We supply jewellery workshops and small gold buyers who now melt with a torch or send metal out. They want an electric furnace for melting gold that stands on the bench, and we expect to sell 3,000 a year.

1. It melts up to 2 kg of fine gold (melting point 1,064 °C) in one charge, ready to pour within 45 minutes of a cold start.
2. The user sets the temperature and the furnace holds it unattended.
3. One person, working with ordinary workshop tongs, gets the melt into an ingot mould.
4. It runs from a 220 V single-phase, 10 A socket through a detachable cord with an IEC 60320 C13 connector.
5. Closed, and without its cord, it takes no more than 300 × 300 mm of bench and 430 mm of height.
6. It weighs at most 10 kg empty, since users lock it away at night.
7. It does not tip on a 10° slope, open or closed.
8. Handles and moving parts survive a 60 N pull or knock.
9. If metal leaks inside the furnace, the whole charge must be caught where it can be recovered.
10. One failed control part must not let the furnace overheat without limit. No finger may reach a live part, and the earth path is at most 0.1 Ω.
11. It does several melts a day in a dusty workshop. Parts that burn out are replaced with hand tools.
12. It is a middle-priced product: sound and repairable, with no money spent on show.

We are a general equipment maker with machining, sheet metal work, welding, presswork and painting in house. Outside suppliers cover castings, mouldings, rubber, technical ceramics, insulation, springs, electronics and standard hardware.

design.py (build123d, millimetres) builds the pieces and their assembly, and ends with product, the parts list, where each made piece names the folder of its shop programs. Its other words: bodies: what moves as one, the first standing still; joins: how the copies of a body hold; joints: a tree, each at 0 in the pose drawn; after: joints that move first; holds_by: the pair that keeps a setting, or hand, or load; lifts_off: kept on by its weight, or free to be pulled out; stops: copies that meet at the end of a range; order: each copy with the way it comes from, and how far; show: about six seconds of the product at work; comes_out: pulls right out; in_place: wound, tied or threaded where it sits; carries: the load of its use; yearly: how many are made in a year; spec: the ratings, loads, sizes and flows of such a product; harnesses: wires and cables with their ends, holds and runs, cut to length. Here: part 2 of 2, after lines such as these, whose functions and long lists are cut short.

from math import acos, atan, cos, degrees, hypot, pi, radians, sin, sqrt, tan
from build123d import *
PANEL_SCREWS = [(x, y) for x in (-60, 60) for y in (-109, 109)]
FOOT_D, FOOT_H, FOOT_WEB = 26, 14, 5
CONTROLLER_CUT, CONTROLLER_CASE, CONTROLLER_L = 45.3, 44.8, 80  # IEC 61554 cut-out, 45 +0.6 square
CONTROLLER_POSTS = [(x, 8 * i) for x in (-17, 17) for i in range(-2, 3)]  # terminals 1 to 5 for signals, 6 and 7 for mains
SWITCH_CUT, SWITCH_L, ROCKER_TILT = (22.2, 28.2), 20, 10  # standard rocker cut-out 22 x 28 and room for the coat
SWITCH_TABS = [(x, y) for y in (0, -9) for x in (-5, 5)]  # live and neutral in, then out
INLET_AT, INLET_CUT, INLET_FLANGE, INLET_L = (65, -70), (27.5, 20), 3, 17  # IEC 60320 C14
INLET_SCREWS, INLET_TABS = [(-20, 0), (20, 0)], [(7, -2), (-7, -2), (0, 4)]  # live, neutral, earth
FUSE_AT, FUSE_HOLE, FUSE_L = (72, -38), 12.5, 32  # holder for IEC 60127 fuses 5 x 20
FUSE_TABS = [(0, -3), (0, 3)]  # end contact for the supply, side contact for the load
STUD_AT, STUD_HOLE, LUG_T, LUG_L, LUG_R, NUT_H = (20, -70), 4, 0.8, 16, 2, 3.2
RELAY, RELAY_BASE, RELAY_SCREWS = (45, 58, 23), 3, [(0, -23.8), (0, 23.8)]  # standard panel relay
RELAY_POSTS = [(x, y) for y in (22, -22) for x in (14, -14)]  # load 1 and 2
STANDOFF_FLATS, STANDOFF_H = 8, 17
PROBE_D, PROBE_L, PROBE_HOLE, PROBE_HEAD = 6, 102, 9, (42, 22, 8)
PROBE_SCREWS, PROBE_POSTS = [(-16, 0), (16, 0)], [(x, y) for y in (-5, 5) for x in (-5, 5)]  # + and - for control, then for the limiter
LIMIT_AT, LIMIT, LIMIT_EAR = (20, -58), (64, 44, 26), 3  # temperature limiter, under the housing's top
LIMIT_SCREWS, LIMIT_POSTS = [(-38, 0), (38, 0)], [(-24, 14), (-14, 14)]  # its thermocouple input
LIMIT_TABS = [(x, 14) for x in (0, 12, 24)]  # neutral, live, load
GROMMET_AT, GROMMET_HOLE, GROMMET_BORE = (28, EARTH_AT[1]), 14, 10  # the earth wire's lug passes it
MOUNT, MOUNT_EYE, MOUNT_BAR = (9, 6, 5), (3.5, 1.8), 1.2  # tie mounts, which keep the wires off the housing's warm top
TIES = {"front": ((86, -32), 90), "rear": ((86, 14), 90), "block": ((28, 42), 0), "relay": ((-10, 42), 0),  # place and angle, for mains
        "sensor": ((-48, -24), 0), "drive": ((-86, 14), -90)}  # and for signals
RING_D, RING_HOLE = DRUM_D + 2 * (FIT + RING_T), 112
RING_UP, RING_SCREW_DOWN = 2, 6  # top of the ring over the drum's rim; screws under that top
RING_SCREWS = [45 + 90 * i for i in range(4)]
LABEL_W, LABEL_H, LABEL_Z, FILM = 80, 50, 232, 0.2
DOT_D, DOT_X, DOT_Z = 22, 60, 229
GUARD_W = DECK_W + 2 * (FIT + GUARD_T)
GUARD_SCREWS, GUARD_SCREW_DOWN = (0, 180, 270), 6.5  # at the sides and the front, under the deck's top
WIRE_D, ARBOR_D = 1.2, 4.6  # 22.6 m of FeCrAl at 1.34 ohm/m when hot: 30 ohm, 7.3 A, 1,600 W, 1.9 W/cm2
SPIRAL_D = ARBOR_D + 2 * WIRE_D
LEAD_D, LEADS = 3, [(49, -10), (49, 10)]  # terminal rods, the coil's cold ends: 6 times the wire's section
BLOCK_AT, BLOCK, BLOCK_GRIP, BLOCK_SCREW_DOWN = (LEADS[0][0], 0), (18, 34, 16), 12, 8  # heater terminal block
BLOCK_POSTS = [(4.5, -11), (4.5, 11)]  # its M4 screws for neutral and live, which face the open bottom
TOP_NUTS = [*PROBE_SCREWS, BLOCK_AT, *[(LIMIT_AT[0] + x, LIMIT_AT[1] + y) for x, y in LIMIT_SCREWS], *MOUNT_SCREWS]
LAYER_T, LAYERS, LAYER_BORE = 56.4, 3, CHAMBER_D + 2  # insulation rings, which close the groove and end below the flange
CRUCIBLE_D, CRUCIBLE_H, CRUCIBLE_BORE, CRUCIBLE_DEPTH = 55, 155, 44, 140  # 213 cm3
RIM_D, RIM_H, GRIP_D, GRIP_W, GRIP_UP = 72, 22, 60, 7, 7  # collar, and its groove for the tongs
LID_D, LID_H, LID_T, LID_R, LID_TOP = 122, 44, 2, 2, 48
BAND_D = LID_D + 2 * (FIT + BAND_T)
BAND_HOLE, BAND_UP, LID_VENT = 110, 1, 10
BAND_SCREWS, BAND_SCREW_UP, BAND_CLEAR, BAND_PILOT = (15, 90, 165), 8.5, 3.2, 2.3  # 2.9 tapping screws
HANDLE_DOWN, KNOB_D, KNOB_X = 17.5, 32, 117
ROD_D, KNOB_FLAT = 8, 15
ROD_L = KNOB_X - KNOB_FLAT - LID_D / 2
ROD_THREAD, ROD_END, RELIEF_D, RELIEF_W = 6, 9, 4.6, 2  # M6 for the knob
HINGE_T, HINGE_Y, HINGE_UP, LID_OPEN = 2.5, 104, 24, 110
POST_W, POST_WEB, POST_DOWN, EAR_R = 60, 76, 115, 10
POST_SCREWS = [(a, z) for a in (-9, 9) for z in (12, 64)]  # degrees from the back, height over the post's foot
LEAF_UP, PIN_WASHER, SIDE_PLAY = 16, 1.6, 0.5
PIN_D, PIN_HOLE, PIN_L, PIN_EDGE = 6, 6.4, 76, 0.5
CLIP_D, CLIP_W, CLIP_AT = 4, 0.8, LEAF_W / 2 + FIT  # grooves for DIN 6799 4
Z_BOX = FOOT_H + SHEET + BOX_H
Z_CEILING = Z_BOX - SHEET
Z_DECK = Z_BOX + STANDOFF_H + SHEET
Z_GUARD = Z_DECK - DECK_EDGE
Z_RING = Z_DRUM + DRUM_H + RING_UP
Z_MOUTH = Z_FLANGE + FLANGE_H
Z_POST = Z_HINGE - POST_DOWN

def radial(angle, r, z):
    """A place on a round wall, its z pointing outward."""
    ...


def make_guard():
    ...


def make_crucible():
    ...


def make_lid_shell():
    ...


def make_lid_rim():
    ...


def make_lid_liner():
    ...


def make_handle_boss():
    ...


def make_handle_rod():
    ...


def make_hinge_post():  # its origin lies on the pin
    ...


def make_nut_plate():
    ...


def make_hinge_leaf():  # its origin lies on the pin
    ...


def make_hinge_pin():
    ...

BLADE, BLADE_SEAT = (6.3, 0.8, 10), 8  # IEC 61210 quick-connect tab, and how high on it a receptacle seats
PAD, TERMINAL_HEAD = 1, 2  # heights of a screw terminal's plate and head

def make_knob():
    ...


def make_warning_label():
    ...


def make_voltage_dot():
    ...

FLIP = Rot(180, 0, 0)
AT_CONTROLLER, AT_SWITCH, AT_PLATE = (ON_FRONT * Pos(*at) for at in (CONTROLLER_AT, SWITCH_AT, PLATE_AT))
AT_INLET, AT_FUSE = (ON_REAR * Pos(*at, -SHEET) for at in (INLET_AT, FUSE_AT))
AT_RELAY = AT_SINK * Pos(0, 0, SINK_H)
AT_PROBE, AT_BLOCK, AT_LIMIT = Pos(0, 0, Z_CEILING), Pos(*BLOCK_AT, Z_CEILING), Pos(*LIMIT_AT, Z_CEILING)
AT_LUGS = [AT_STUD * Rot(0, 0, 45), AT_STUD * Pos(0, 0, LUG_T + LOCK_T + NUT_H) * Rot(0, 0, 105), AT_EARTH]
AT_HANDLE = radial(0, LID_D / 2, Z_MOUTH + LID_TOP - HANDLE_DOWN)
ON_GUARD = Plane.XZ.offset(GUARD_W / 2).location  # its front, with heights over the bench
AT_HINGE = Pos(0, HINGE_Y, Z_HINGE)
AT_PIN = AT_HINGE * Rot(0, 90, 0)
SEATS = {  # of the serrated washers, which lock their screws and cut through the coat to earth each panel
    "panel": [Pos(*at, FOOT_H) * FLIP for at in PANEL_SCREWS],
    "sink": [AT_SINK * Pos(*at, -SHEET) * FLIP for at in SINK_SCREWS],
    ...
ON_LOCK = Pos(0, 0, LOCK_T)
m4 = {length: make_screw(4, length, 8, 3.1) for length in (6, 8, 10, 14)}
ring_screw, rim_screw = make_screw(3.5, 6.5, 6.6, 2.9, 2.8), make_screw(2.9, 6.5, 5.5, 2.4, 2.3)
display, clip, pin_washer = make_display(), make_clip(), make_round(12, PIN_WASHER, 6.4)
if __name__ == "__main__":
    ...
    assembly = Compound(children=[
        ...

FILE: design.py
        *[radial(a, RING_D / 2, Z_RING - RING_SCREW_DOWN) * ring_screw for a in RING_SCREWS],  # Ring screw
        Pos(0, 0, Z_GUARD) * make_guard(),  # Guard-1
        *[radial(a, GUARD_W / 2, Z_DECK - GUARD_SCREW_DOWN) * ring_screw for a in GUARD_SCREWS],  # Guard screw
        ON_GUARD * Pos(0, LABEL_Z) * make_warning_label(),  # Warning label-1
        ON_GUARD * Pos(DOT_X, DOT_Z) * make_voltage_dot(),  # Voltage dot-1
        Pos(0, 0, Z_MOUTH) * make_crucible(),  # Crucible-1
        AT_HINGE * make_hinge_post(),  # Hinge post-1
        *[at * ON_LOCK * m4[10] for at in SEATS["post"]],  # Post screw
        Pos(0, 0, Z_POST) * Rot(0, 0, 90) * make_nut_plate(),  # Nut plate-1
        AT_PIN * make_hinge_pin(),  # Hinge pin-1
        *[AT_PIN * side * Pos(0, 0, (POST_W + SIDE_PLAY) / 2) * pin_washer for side in (Pos(), FLIP)],  # Pin washer
        *[AT_PIN * side * Pos(0, 0, CLIP_AT + 0.05) * clip for side in (Pos(), FLIP)],  # Clip
        AT_HINGE * make_hinge_leaf(),  # Hinge leaf-1
        Pos(0, 0, Z_MOUTH + LID_TOP) * make_lid_shell(),  # Lid shell-1
        Pos(0, 0, Z_MOUTH + BAND_UP) * FLIP * make_lid_rim(),  # Lid rim-1
        *[radial(a, BAND_D / 2, Z_MOUTH + BAND_SCREW_UP) * rim_screw for a in BAND_SCREWS],  # Rim screw
        Pos(0, 0, Z_MOUTH) * make_lid_liner(),  # Lid liner-1
        AT_HANDLE * make_handle_boss(),  # Handle boss-1
        AT_HANDLE * make_handle_rod(),  # Handle rod-1
        AT_HANDLE * Pos(0, 0, KNOB_X - LID_D / 2) * make_knob(),  # Knob-1
    ])


def made(folder, material, finish, **more):
    return {"folder": folder, "material": material, "finish": finish, **more}


def unit(name, material, finish, grams, **more):
    return {"bought": name, "material": material, "finish": finish, "grams": grams, **more}


def thread(d, pitch, z0, z1, male=False):
    return {"male": male, "d": d, "pitch": pitch, "from": [0, 0, z0], "to": [0, 0, z1]}


def copies(name, n):
    return [f"{name}-{i + 1}" for i in range(n)]


def locks(seat):
    owners = [name for name, seats in SEATS.items() for at in seats]
    return [f"Lock washer-{i + 1}" for i, name in enumerate(owners) if name == seat]


def outward(angle):
    return cos(radians(angle)), sin(radians(angle)), 0


def put(names, way, travel):
    return {"put": [names] if isinstance(names, str) else names, "from": way, "travel": travel}


def inside(names, *path):
    return {"put": [names] if isinstance(names, str) else names, "path": path}


def end(copy, by, place, out, row, pins, **more):
    """Wire ends at the named spots of a place; out and row are ways in that place."""
    points = {name: (place * Pos(*at)).position for name, at in pins.items()}
    out, row = (list((place * Pos(*way)).position - place.position) for way in (out, row))
    return {"on": copy, "by": by, "at": list(sum(points.values(), Vector()) / len(points)), "out": out, "row": row,
            "pins": {name: list(point) for name, point in points.items()}, **more}


def pushed(copy, pins):
    """Fully insulated receptacles on a part's tabs."""
    face, side = TERMINAL_FACES[copy]
    return end(copy, f"spade {BLADE[0]}", face * Pos(0, 0, side * BLADE_SEAT), (0, 0, side), RIGHT, pins, keyed="wire colour and marker")


def screwed(copy, by, out, pins):
    """Rings or forks under a part's terminal screws."""
    face, side = TERMINAL_FACES[copy]
    return end(copy, by, face * Pos(0, 0, side * PAD), out, (0, 0, side), pins)


def earthed(copy, lug):
    """The barrel of one of the earth lugs."""
    return end(copy, "ring M4", AT_LUGS[lug - 1] * Pos(0, 0, LUG_R), RIGHT, ABOVE, {"PE": (LUG_L, 0)}, drawn=f"Earth lug-{lug}", after=f"Earth lug-{lug}")


def tie(name, bundle, **more):
    """A heat-stabilised cable tie, 2.5 wide, through a mount and round a bundle of that diameter."""
    at, angle = TIES[name]
    return {"tie": f"Tie mount-{list(TIES).index(name) + 1}", "at": [*at, Z_CEILING - MOUNT[2] - bundle / 2], "along": outward(angle), **more}


def covered(cover, *via):
    return {"via": via, "cover": cover}


ABOVE, BELOW, AHEAD, BEHIND, RIGHT, LEFT = (0, 0, 1), (0, 0, -1), (0, -1, 0), (0, 1, 0), (1, 0, 0), (-1, 0, 0)

# Wiring: mains on the right and along the back, signals on the left
TERMINAL_FACES = {  # where each part has its terminals, and to which side of that place they stand
    "Mains inlet-1": (AT_INLET * Pos(0, 0, INLET_L), 1),
    "Fuse holder-1": (AT_FUSE * Pos(0, 0, FUSE_L), 1),
    "Switch-1": (AT_SWITCH * Pos(0, 0, -SWITCH_L), -1),
    "Thermal cut-out-1": (AT_LIMIT * Pos(0, 0, -LIMIT[2]), -1),
    "Controller-1": (AT_CONTROLLER * Pos(0, 0, -CONTROLLER_L), -1),
    "Relay-1": (AT_RELAY * Pos(0, 0, RELAY[2]), 1),
    "Terminal block-1": (AT_BLOCK * Pos(0, 0, -BLOCK[2]), -1),
    "Thermocouple-1": (AT_PROBE * Pos(0, 0, -PROBE_HEAD[2]), -1),
}
HEATER_A, UNIT_A, DRIVE_A = 7.3, 0.03, 0.02  # amps of the coil, of controller and cut-out each, and of the relay's input
TOTAL_A = HEATER_A + 2 * UNIT_A
LIVE, NEUTRAL, LOAD, EARTH = (f"1.5 mm2 silicone {colour}" for colour in ("brown", "blue", "black", "green-yellow"))
THIN_LIVE, THIN_NEUTRAL = (f"0.75 mm2 silicone {colour}" for colour in ("brown", "blue"))  # the 10 A fuse still protects them
K_PLUS, K_MINUS = (f"0.5 mm2 PTFE {colour} type KX" for colour in ("yellow", "red"))  # ANSI MC96.1 extension wire, with forks of the same alloys
GLASS = "white sleeve"  # of glass fibre: at the hot terminal block, and where mains wires pass the floor vents and the sensor input
HARNESSES = [
    {"name": "Inlet earth", "after": "Earth lug-1",
     "ends": {"inlet": pushed("Mains inlet-1", {"PE": INLET_TABS[2]}), "stud": earthed("Earth stud-1", 1)},
     "runs": [["inlet", 90, [54, 70, 62], [46, 98, 72], "stud"]],
     "wires": [["PE", "inlet.PE", "stud.PE", EARTH]]},
    {"name": "Drum earth", "after": "Earth lug-3",
     "ends": {"drum": earthed("Earth screw-1", 3), "stud": earthed("Earth stud-1", 2)},
     "runs": [["drum", 115, [*GROMMET_AT, Z_BOX + 8], [*GROMMET_AT, Z_BOX - 18], [24, 84, 86], [14, 104, 84], "stud"]],
     "wires": [["PE", "stud.PE", "drum.PE", "1.5 mm2 PTFE green-yellow"]]},  # the drum's floor is too hot for silicone
    {"name": "Fuse link", "after": "Earth nut-1",
     "ends": {"inlet": pushed("Mains inlet-1", {"L": INLET_TABS[0]}), "fuse": pushed("Fuse holder-1", {"end": FUSE_TABS[0]})},
     "runs": [["inlet", 70, [78, 52, 60], "fuse"]],
     "wires": [["L", "inlet.L", "fuse.end", LIVE, TOTAL_A]]},
    {"name": "Mains loom", "after": "Probe screw-1",
     "ends": {"inlet": pushed("Mains inlet-1", {"N": INLET_TABS[1]}),
              "fuse": pushed("Fuse holder-1", {"side": FUSE_TABS[1]}),
              "switch_in": pushed("Switch-1", {"L": SWITCH_TABS[0], "N": SWITCH_TABS[1]}),
              "switch_out": pushed("Switch-1", {"L": SWITCH_TABS[2], "N": SWITCH_TABS[3]}),
              "limit_in": pushed("Thermal cut-out-1", {"N": LIMIT_TABS[0], "L": LIMIT_TABS[1]}),
              "limit_out": pushed("Thermal cut-out-1", {"load": LIMIT_TABS[2]}),
              "controller": screwed("Controller-1", "fork M3", RIGHT, {"6": CONTROLLER_POSTS[5], "7": CONTROLLER_POSTS[6]}),
              "relay_in": screwed("Relay-1", "ring M4", outward(90), {"1": RELAY_POSTS[0]}),
              "relay_out": screwed("Relay-1", "ring M4", outward(90), {"2": RELAY_POSTS[1]}),
              "heater_n": screwed("Terminal block-1", "ring M4", RIGHT, {"N": BLOCK_POSTS[0]}),  # both rings nickel-plated, without plastic
              "heater_l": screwed("Terminal block-1", "ring M4", BEHIND, {"L": BLOCK_POSTS[1]})},
     "holds": {"front": tie("front", 7.5), "rear": tie("rear", 6.5),
               "block": tie("block", 6.5, after="Sink screw-1"), "relay": tie("relay", 6.5, after="Sink screw-1")},
     "runs": [["inlet", 120, [60, 52, 52], [78, 38, 92], "rear"],
              ["fuse", 68, "rear", 46, "front", 85, [84, -58, 98], [72, -64, 76], "switch_in"],
              ["front", 100, [92, -50, 98], [88, -56, 68], "switch_out"],
              ["front", 105, [76, -52, 104], [66, -44, 76], [56, -42, 58], "limit_out"],
              ["rear", 75, [72, 38, 109], "block", 38, "relay", 46, [-32, 50, 112], "relay_in"],
              ["relay", 74, [-54, 45, 111], "relay_out"],
              covered(GLASS, "switch_out", 80, [56, -62, 54], [34, -48, 48], "limit_in", 70, [10, -40, 54], [-10, -37, 66], "controller"),
              covered(GLASS, "front", 39, "heater_n"),
              covered(GLASS, "block", 42, "heater_l")],
     "wires": [["L fused", "fuse.side", "switch_in.L", LIVE, TOTAL_A],
               ["N", "inlet.N", "switch_in.N", NEUTRAL, TOTAL_A],
               ["L switched", "switch_out.L", "limit_in.L", LIVE, TOTAL_A],
               ["L limited", "limit_out.load", "relay_in.1", LOAD, HEATER_A],
               ["L heater", "relay_out.2", "heater_l.L", LOAD, HEATER_A],
               ["N switched", "switch_out.N", "heater_n.N", NEUTRAL, HEATER_A],
               ["N switched", "switch_out.N", "limit_in.N", THIN_NEUTRAL, 2 * UNIT_A],  # looped on, two wires to a crimp at most
               ["N switched", "limit_in.N", "controller.6", THIN_NEUTRAL, UNIT_A],
               ["L switched", "limit_in.L", "controller.7", THIN_LIVE, UNIT_A]]},
    {"name": "Relay drive", "after": "Probe screw-1",
     "ends": {"controller": screwed("Controller-1", "fork M3", LEFT, {"1": CONTROLLER_POSTS[0], "2": CONTROLLER_POSTS[1]}),
              "relay_plus": screwed("Relay-1", "fork M4", outward(-90), {"3": RELAY_POSTS[2]}),
              "relay_minus": screwed("Relay-1", "fork M4", outward(-90), {"4": RELAY_POSTS[3]})},
     "holds": {"drive": tie("drive", 4, after="Sink screw-1"), "split": {"at": [-56, 44, 42], "along": [0.4, 0.3, -1]}},
     "runs": [covered("twisted", "controller", 85, [-96, -28, 70], [-90, -8, 90], "drive", 95, [-84, 32, 96], [-66, 38, 64], "split"),
              ["split", 42, [-44, 56, 29], "relay_plus"],
              ["split", 38, [-58, 56, 29], "relay_minus"]],
     "wires": [["SSR+", "controller.2", "relay_plus.3", "0.5 mm2 silicone orange", DRIVE_A],
               ["SSR-", "controller.1", "relay_minus.4", "0.5 mm2 silicone grey", DRIVE_A]]},
    {"name": "Control sensor", "after": "Probe screw-1",
     "ends": {"probe": screwed("Thermocouple-1", "fork M3", AHEAD, {"1": PROBE_POSTS[0], "2": PROBE_POSTS[1]}),
              "controller": screwed("Controller-1", "fork M3", LEFT, {"4": CONTROLLER_POSTS[3], "5": CONTROLLER_POSTS[4]})},
     "holds": {"sensor": tie("sensor", 3)},
     "runs": [covered("twisted", "probe", 62, [-10, -29, 107], "sensor", 82, [-88, -24, 110], [-97, -32, 99], "controller")],
     "wires": [["TC1+", "probe.1", "controller.5", K_PLUS, 0], ["TC1-", "probe.2", "controller.4", K_MINUS, 0]]},
    {"name": "Limit sensor", "after": "Probe screw-1",
     "ends": {"probe": screwed("Thermocouple-1", "fork M3", BEHIND, {"3": PROBE_POSTS[2], "4": PROBE_POSTS[3]}),
              "limit": screwed("Thermal cut-out-1", "fork M3", BEHIND, {"1": LIMIT_POSTS[0], "2": LIMIT_POSTS[1]})},
     "runs": [covered("twisted", "probe", 88, [0, 28, 94], [0, 12, 83], "limit")],
     "wires": [["TC2+", "probe.3", "limit.1", K_PLUS, 0], ["TC2-", "probe.4", "limit.2", K_MINUS, 0]]},
]

BLACK, FIBRE, CERAMIC = "#26282b paint", "#f1efe8 plastic", "#e6dfcf plastic"
PID = "PID temperature controller 48 x 48, 220 V, type K input, 12 V pulse output, with panel clamp"
ROCKER_SWITCH = "rocker switch 2-pole 250 V 16 A, snap-in 22 x 28, with neon lamp"
LIMITER = "thermal cut-out, electronic limiter with type K input, 220 V, latching relay 16 A, opens at 1175 C or a broken sensor"
FUSE_HOLDER = "panel fuse holder M12 with nut and fuse 5 x 20 F 10 A 250 V"

product = {
    "name": "Electric gold melting furnace, 2 kg",
    "yearly": 3000,
    "pieces": {
        "Housing": made("housing", "steel DC01", BLACK),
        "Bottom panel": made("bottom_panel", "steel DC01", BLACK),
        "Deck": made("deck", "steel DC01", BLACK),
        "Guard": made("guard", "aluminium 5052-H32", "aluminium"),  # bare, so that its screws earth it
        "Nameplate": made("nameplate", "aluminium 5052-H32", "aluminium"),
        "Heat sink": made("heat_sink", "aluminium 6063-T6", "aluminium"),
        "Spacer": made("spacer", "ceramic steatite", CERAMIC),
        "Lead sleeve": made("lead_sleeve", "ceramic steatite", CERAMIC),
        "Lead tube": made("lead_tube", "ceramic Al2O3", CERAMIC),
        "Drum": made("drum", "steel DC01", "#a5161a paint"),
        "Drum floor": made("drum_floor", "steel DC01", "#a5161a paint"),
        "Floor board": made("floor_board", "ceramic fibre board", FIBRE),
        "Chamber": made("chamber", "ceramic Al2O3", CERAMIC),
        "Long lead": made("long_lead", "kanthal FeCrAl", "steel"),
        "Short lead": made("short_lead", "kanthal FeCrAl", "steel"),
        "Insulation ring": made("insulation_ring", "ceramic fibre board", FIBRE),
        "Gasket": made("gasket", "felt", FIBRE),  # ceramic fibre felt, good to 1,260 C
        "Mouth flange": made("mouth_flange", "ceramic C410", CERAMIC),
        "Top ring": made("top_ring", "stainless steel 304", "stainless steel"),
        "Crucible": made("crucible", "graphite", "#47484b plastic"),
        "Hinge post": made("hinge_post", "mild steel S235", BLACK),
        "Nut plate": made("nut_plate", "mild steel S235", "#a5161a paint"),
        "Hinge leaf": made("hinge_leaf", "mild steel S235", BLACK),
        "Hinge pin": made("hinge_pin", "stainless steel 303", "stainless steel"),
        "Lid shell": made("lid_shell", "steel DC01", BLACK),
        "Lid rim": made("lid_rim", "steel DC01", BLACK),
        "Lid liner": made("lid_liner", "ceramic fibre board", FIBRE),
        "Handle boss": made("handle_boss", "mild steel S235", BLACK),
        "Handle rod": made("handle_rod", "stainless steel 304", BLACK,  # stainless carries little heat to the knob
                           threads=[thread(ROD_THREAD, 1, ROD_L + RELIEF_W, ROD_L + ROD_END, True)]),
        "Knob": unit("ball knob 32 with brass insert M6", "bakelite", "black plastic", 25, threads=[thread(ROD_THREAD, 1, -KNOB_FLAT, ROD_END + 3 - KNOB_FLAT)]),
        "Foot": unit(f"rubber foot {FOOT_D} x {FOOT_H} with steel washer, for M4", "rubber", "black rubber", 6),
        "Controller": unit(PID, "ABS V0", "#303235 plastic", 150),
        "LED display": unit(PID, "PC V0", "#3f6478 plastic", 2),
        "Controller clamp": unit(PID, "ABS V0", "white plastic", 8),
        "Switch": unit(ROCKER_SWITCH, "PA6 V0", "black plastic", 12),
        "Rocker": unit(ROCKER_SWITCH, "PC V0", "#b51a1c plastic", 2),
        "Mains inlet": unit("mains inlet IEC 60320 C14 250 V 10 A, screw flange", "PA6 V0", "black plastic", 12),
        "Fuse holder": unit(FUSE_HOLDER, "bakelite", "black plastic", 8, threads=[thread(12, 1, 0, 10, True)]),
        "Holder nut": unit(FUSE_HOLDER, "PA6 V0", "black plastic", 1, threads=[thread(12, 1, 0, 4)]),
        "Relay": unit("solid state relay 25 A 240 V AC, input 3 to 32 V DC", "PBT-GF30 V0", "#d8d6cf plastic", 105),
        "Heating coil": unit(f"heating spiral 220 V 1600 W, wire {WIRE_D} of FeCrAl for 1400 C, {SPIRAL_D:g} across", "kanthal FeCrAl", "steel", 182, flexible=True),
        "Thermocouple": unit(f"duplex thermocouple type K {PROBE_D} x {PROBE_L} to 1250 C, with ceramic terminal head", "ceramic Al2O3", CERAMIC, 32),
        "Thermal cut-out": unit(LIMITER, "PBT-GF30 V0", "black plastic", 80),  # switching the furnace off resets it
        "Terminal block": unit("porcelain terminal block 2-way 250 V 30 A, bore 3.2, with M4 terminal screws", "porcelain", CERAMIC, 18,
                               threads=[{"male": False, "d": 3, "pitch": 0.5, "from": [0, y, -BLOCK_SCREW_DOWN], "to": [-BLOCK[0] / 2, y, -BLOCK_SCREW_DOWN]} for x, y in LEADS]),
        "Earth lug": unit("crimp ring terminal M4 for 1.5 mm2, nickel-plated", "copper", "nickel", 1),
        "Lock washer": unit("serrated lock washer DIN 6798 A 4.3", "spring steel", "zinc steel", 0.15),
        "Grommet": unit(f"silicone grommet for a {GROMMET_HOLE} hole, bore {GROMMET_BORE}", "silicone", "black rubber", 1),
        "Tie mount": unit("cable tie mount for an M3 screw, heat-stabilised", "PA6 V0", "white plastic", 0.4),
        "Warning label": unit("hot-surface label 80 x 50 with high-temperature silicone adhesive", "polyimide film", "#e0c010 plastic", 1),
        "Voltage dot": unit("voltage label 22 with high-temperature silicone adhesive", "polyimide film", "#f52a14 plastic", 0.1),
        "Standoff": unit(f"hexagon pillar {STANDOFF_FLATS} x {STANDOFF_H}, tapped M3 through", "free-cutting steel 11SMnPb30", "zinc steel", 6.5, threads=[thread(3, 0.5, 0, STANDOFF_H)]),
        "Earth stud": {"bought": "STUD M4x12"},
        "Pin washer": {"bought": "ISO7089 M6"},
        "Tail screw": {"bought": "ISO4026 M3x6"},  # comes with the terminal block, in its metal insert
        "Rivet": {"bought": "RIVET 2x2"},
        "Clip": {"bought": "DIN6799 4"},
        "Ring screw": {"bought": "TAPPING 3.5x6.5"},
        "Guard screw": {"bought": "TAPPING 3.5x6.5"},
        "Rim screw": {"bought": "TAPPING 2.9x6.5"},
        "Earth nut": {"bought": "ISO4032 M4"},
        **{f"{name} nut": {"bought": "CLINCH M3"} for name in ("Inlet", "Top")},
        **{f"{name} nut": {"bought": "CLINCH M4"} for name in ("Panel", "Foot", "Floor")},
        **{f"{name} screw": {"bought": f"ISO7045 {size}"} for size, names in {
            "M3x6": ["Inlet", "Mount"], "M3x8": ["Deck", "Standoff", "Limit"], "M3x12": ["Probe"], "M3x20": ["Block"],
            "M4x6": ["Panel", "Earth"], "M4x8": ["Sink"], "M4x10": ["Foot", "Relay", "Post"], "M4x14": ["Drum"]}.items() for name in names},
    },
    "bodies": {
        "frame": ["Housing-1"],
        "lid": ["Lid shell-1", "Lid rim-1", "Lid liner-1", "Hinge leaf-1", "Handle boss-1", "Handle rod-1", "Knob-1", *copies("Rim screw", 3)],
        "crucible": ["Crucible-1"],
        "rocker": ["Rocker-1"],
    },
    "joins": [
        ["Drum floor-1", "Drum-1", "weld"],  # TIG, stitched
        ["Nut plate-1", "Drum-1", "weld"],  # TIG, tacked
        ["Hinge leaf-1", "Lid shell-1", "weld"],  # TIG
        ["Handle boss-1", "Lid shell-1", "weld"],  # TIG
        ["Handle rod-1", "Handle boss-1", "weld"],  # TIG, from inside the lid
        ["Knob-1", "Handle rod-1", "glue"],  # high-temperature thread locker
        ["Heating coil-1", "Chamber-1", "tie"],  # stretched into the groove between its two rods
        *[["Heating coil-1", name, "weld"] for name in ("Long lead-1", "Short lead-1")],  # the wire's end is wound round the rod, then TIG
        ["Controller clamp-1", "Controller-1", "snap"],
        ["Switch-1", "Housing-1", "snap"],
        *[[name, "Controller-1", "glue"] for name in copies("LED display", 2)],
        ["Warning label-1", "Guard-1", "glue"],
        ["Voltage dot-1", "Guard-1", "glue"],
        *[[name, "Housing-1", "press"] for name in ["Earth stud-1", *copies("Panel nut", 4), *copies("Inlet nut", 2), *copies("Top nut", len(TOP_NUTS))]],
        *[[name, "Bottom panel-1", "press"] for name in copies("Foot nut", 4)],
        *[[name, "Drum floor-1", "press"] for name in copies("Floor nut", 5)],
    ],
    "joints": [
        {"name": "power", "type": "hinge", "on": "frame", "moves": "rocker", "at": list(AT_SWITCH.position), "axis": RIGHT,
         "range": [0, 2 * ROCKER_TILT], "holds_by": ["Rocker-1", "Switch-1"]},
        {"name": "lid", "type": "hinge", "on": "frame", "moves": "lid", "at": list(AT_HINGE.position), "axis": LEFT,
         "range": [0, LID_OPEN], "holds_by": "hand"},
        {"name": "lift", "type": "slide", "on": "frame", "moves": "crucible", "at": [0, 0, Z_MOUTH], "axis": ABOVE,
         "range": [0, CRUCIBLE_H - RIM_H + 5], "after": {"lid": LID_OPEN}, "comes_out": True, "lifts_off": True, "holds_by": "hand"},  # with tongs
    ],
    "stops": [
        {"joint": "lid", "at": 0, "between": ["Lid liner-1", "Mouth flange-1"]},
        {"joint": "lid", "at": LID_OPEN, "between": ["Hinge leaf-1", "Hinge post-1"]},
        {"joint": "lift", "at": 0, "between": ["Crucible-1", "Mouth flange-1"]},
    ],
    "harnesses": HARNESSES,
    "order": [
        {"group": "lid", "steps": [
            {"put": ["Lid shell-1"]},
            put("Handle boss-1", RIGHT, 15),
            put("Handle rod-1", RIGHT, 15),
            put("Hinge leaf-1", BEHIND, 15),
            put("Lid liner-1", BELOW, 50),  # after the weldment is painted
            put("Lid rim-1", BELOW, 15),
            *[put(name, outward(a), 10) for name, a in zip(copies("Rim screw", 3), BAND_SCREWS)],
            put("Knob-1", RIGHT, 15)]},
        {"group": "drum", "steps": [
            {"put": ["Drum floor-1"]},
            put(copies("Floor nut", 5), ABOVE, 5),
            put("Drum-1", ABOVE, 10),
            inside("Nut plate-1", (0, -10, 0), (0, 0, 100)),
            put("Earth lug-3", BELOW, 10),  # after the weldment is painted
            put(locks("earth"), BELOW, 5),
            put("Earth screw-1", BELOW, 15),
            put(copies("Spacer", 4), BELOW, 20),
            put("Deck-1", BELOW, 30),
            put(locks("drum"), BELOW, 15),
            put(copies("Drum screw", 4), BELOW, 30)]},
        {"group": "relay", "steps": [
            {"put": ["Heat sink-1"]},
            put("Relay-1", AHEAD, 10),
            put(copies("Relay screw", 2), AHEAD, 35)]},
        {"group": "chamber", "steps": [
            {"put": ["Chamber-1"]},
            put("Lead tube-1", RIGHT, 15),
            put(["Long lead-1", "Short lead-1"], BELOW, 180),
            {"put": ["Heating coil-1"], "in_place": "wound"}]},
        {"group": "bottom", "steps": [
            {"put": ["Bottom panel-1"]},
            put(copies("Foot nut", 4), ABOVE, 5),
            put(copies("Foot", 4), BELOW, 10),
            put(copies("Foot screw", 4), BELOW, 25)]},
        {"put": ["Housing-1"]},
        put("Earth stud-1", BEHIND, 15),
        put(copies("Top nut", len(TOP_NUTS)), ABOVE, 5),
        inside(copies("Inlet nut", 2), (0, -30, 0), (0, 0, -70)),
        *[inside(name, (0, 0, 5), (0, -y / 4, 0), (0, 0, -20)) for name, (x, y) in zip(copies("Panel nut", 4), PANEL_SCREWS)],
        put(copies("Standoff", 4), ABOVE, 5),
        put(copies("Standoff screw", 4), BELOW, 110),
        put(copies("Tie mount", len(TIES)), BELOW, 110),
        put(copies("Mount screw", len(TIES)), BELOW, 110),
        put("Nameplate-1", AHEAD, 10),
        put(copies("Rivet", 4), AHEAD, 10),
        put("Grommet-1", ABOVE, 10),
        put(["Mains inlet-1", "Fuse holder-1"], BEHIND, 50),
        put(copies("Inlet screw", 2), BEHIND, 15),
        put("Holder nut-1", AHEAD, 45),
        *[inside(name, (0, -30, 0), (0, 0, -70)) for name in ("Earth lug-1", locks("stud")[0], "Earth nut-1")],  # the inlet's earth has a nut of its own
        put("Thermal cut-out-1", BELOW, 110),
        put(copies("Limit screw", 2), BELOW, 110),
        put(["Controller-1", *copies("LED display", 2)], AHEAD, 90),
        put("Controller clamp-1", BEHIND, 85),
        put(["Switch-1", "Rocker-1"], AHEAD, 35),
        put("@drum", ABOVE, 30),  # its earth wire goes through the grommet, lug first
        put(copies("Deck screw", 4), ABOVE, 15),
        *[inside(name, (0, -15, 0), (0, 0, -70)) for name in ("Earth lug-2", locks("stud")[1], "Earth nut-2")],
        put("Guard-1", ABOVE, 240),  # before the hinge post, which stands in its notch
        *[put(name, outward(a), 15) for name, a in zip(copies("Guard screw", 3), GUARD_SCREWS)],
        put("Floor board-1", ABOVE, 220),
        put("Hinge post-1", BEHIND, 15),
        *[put(name, outward(90 + a), 30) for names in (locks("post"), copies("Post screw", 4)) for name, (a, z) in zip(names, POST_SCREWS)],
        put("@chamber", ABOVE, 260),  # the stiff rods go into the wide lead holes, in sight
        *[put(name, ABOVE, 200) for name in copies("Insulation ring", LAYERS)],
        put("Mouth flange-1", ABOVE, 20),
        put("Gasket-1", ABOVE, 20),
        put("Top ring-1", ABOVE, 50),
        *[put(name, outward(a), 15) for name, a in zip(copies("Ring screw", 4), RING_SCREWS)],
        put(copies("Lead sleeve", 2), BELOW, 170),  # with the furnace upside down
        put("Terminal block-1", BELOW, 110),
        put("Block screw-1", BELOW, 110),
        inside(copies("Tail screw", 2), (-12, 0, 0), (0, 0, -110)),
        put("Thermocouple-1", BELOW, 220),
        put(copies("Probe screw", 2), BELOW, 110),
        inside("@relay", (0, -25, 0), (0, 0, -110)),  # last, to leave a screwdriver room behind the controller; wired at the opening
        put(locks("sink"), BEHIND, 5),
        put(copies("Sink screw", 2), BEHIND, 15),
        put("@bottom", BELOW, 15),  # after wiring and the earth test
        put(locks("panel"), BELOW, 15),
        put(copies("Panel screw", 4), BELOW, 15),
        put("Crucible-1", ABOVE, 140),
        put("@lid", ABOVE, 40),
        put(copies("Pin washer", 2), BEHIND, 20),
        put("Hinge pin-1", LEFT, PIN_L),
        put("Clip-1", AHEAD, 10),
        put("Clip-2", BEHIND, 10),
        put(["Warning label-1", "Voltage dot-1"], AHEAD, 20),
    ],
    "show": [
        {"move": {"power": 2 * ROCKER_TILT}, "seconds": 0.5},
        {"light": True, "seconds": 1},
        {"move": {"lid": LID_OPEN}, "seconds": 1.2},
        {"move": {"lift": CRUCIBLE_H - RIM_H + 5}, "seconds": 1.3},
        {"move": {"lift": 0}, "seconds": 1.1},
        {"move": {"lid": 0}, "seconds": 1},
    ],
    "carries": [{"on": ["Crucible-1"], "newtons": 20}],
    "spec": {
        "volts": 220, "watts": 1600, "hot": {"Heating coil-1": 1300, "Crucible-1": 1100},  # the coil's peak in a melt; it holds at 1,170 C
        "size": [None, None, 410], "grams": 9300,
        "mates": [["Housing-1", "cutout 48"], ["Controller-1", "meter 48"]],
    },
}
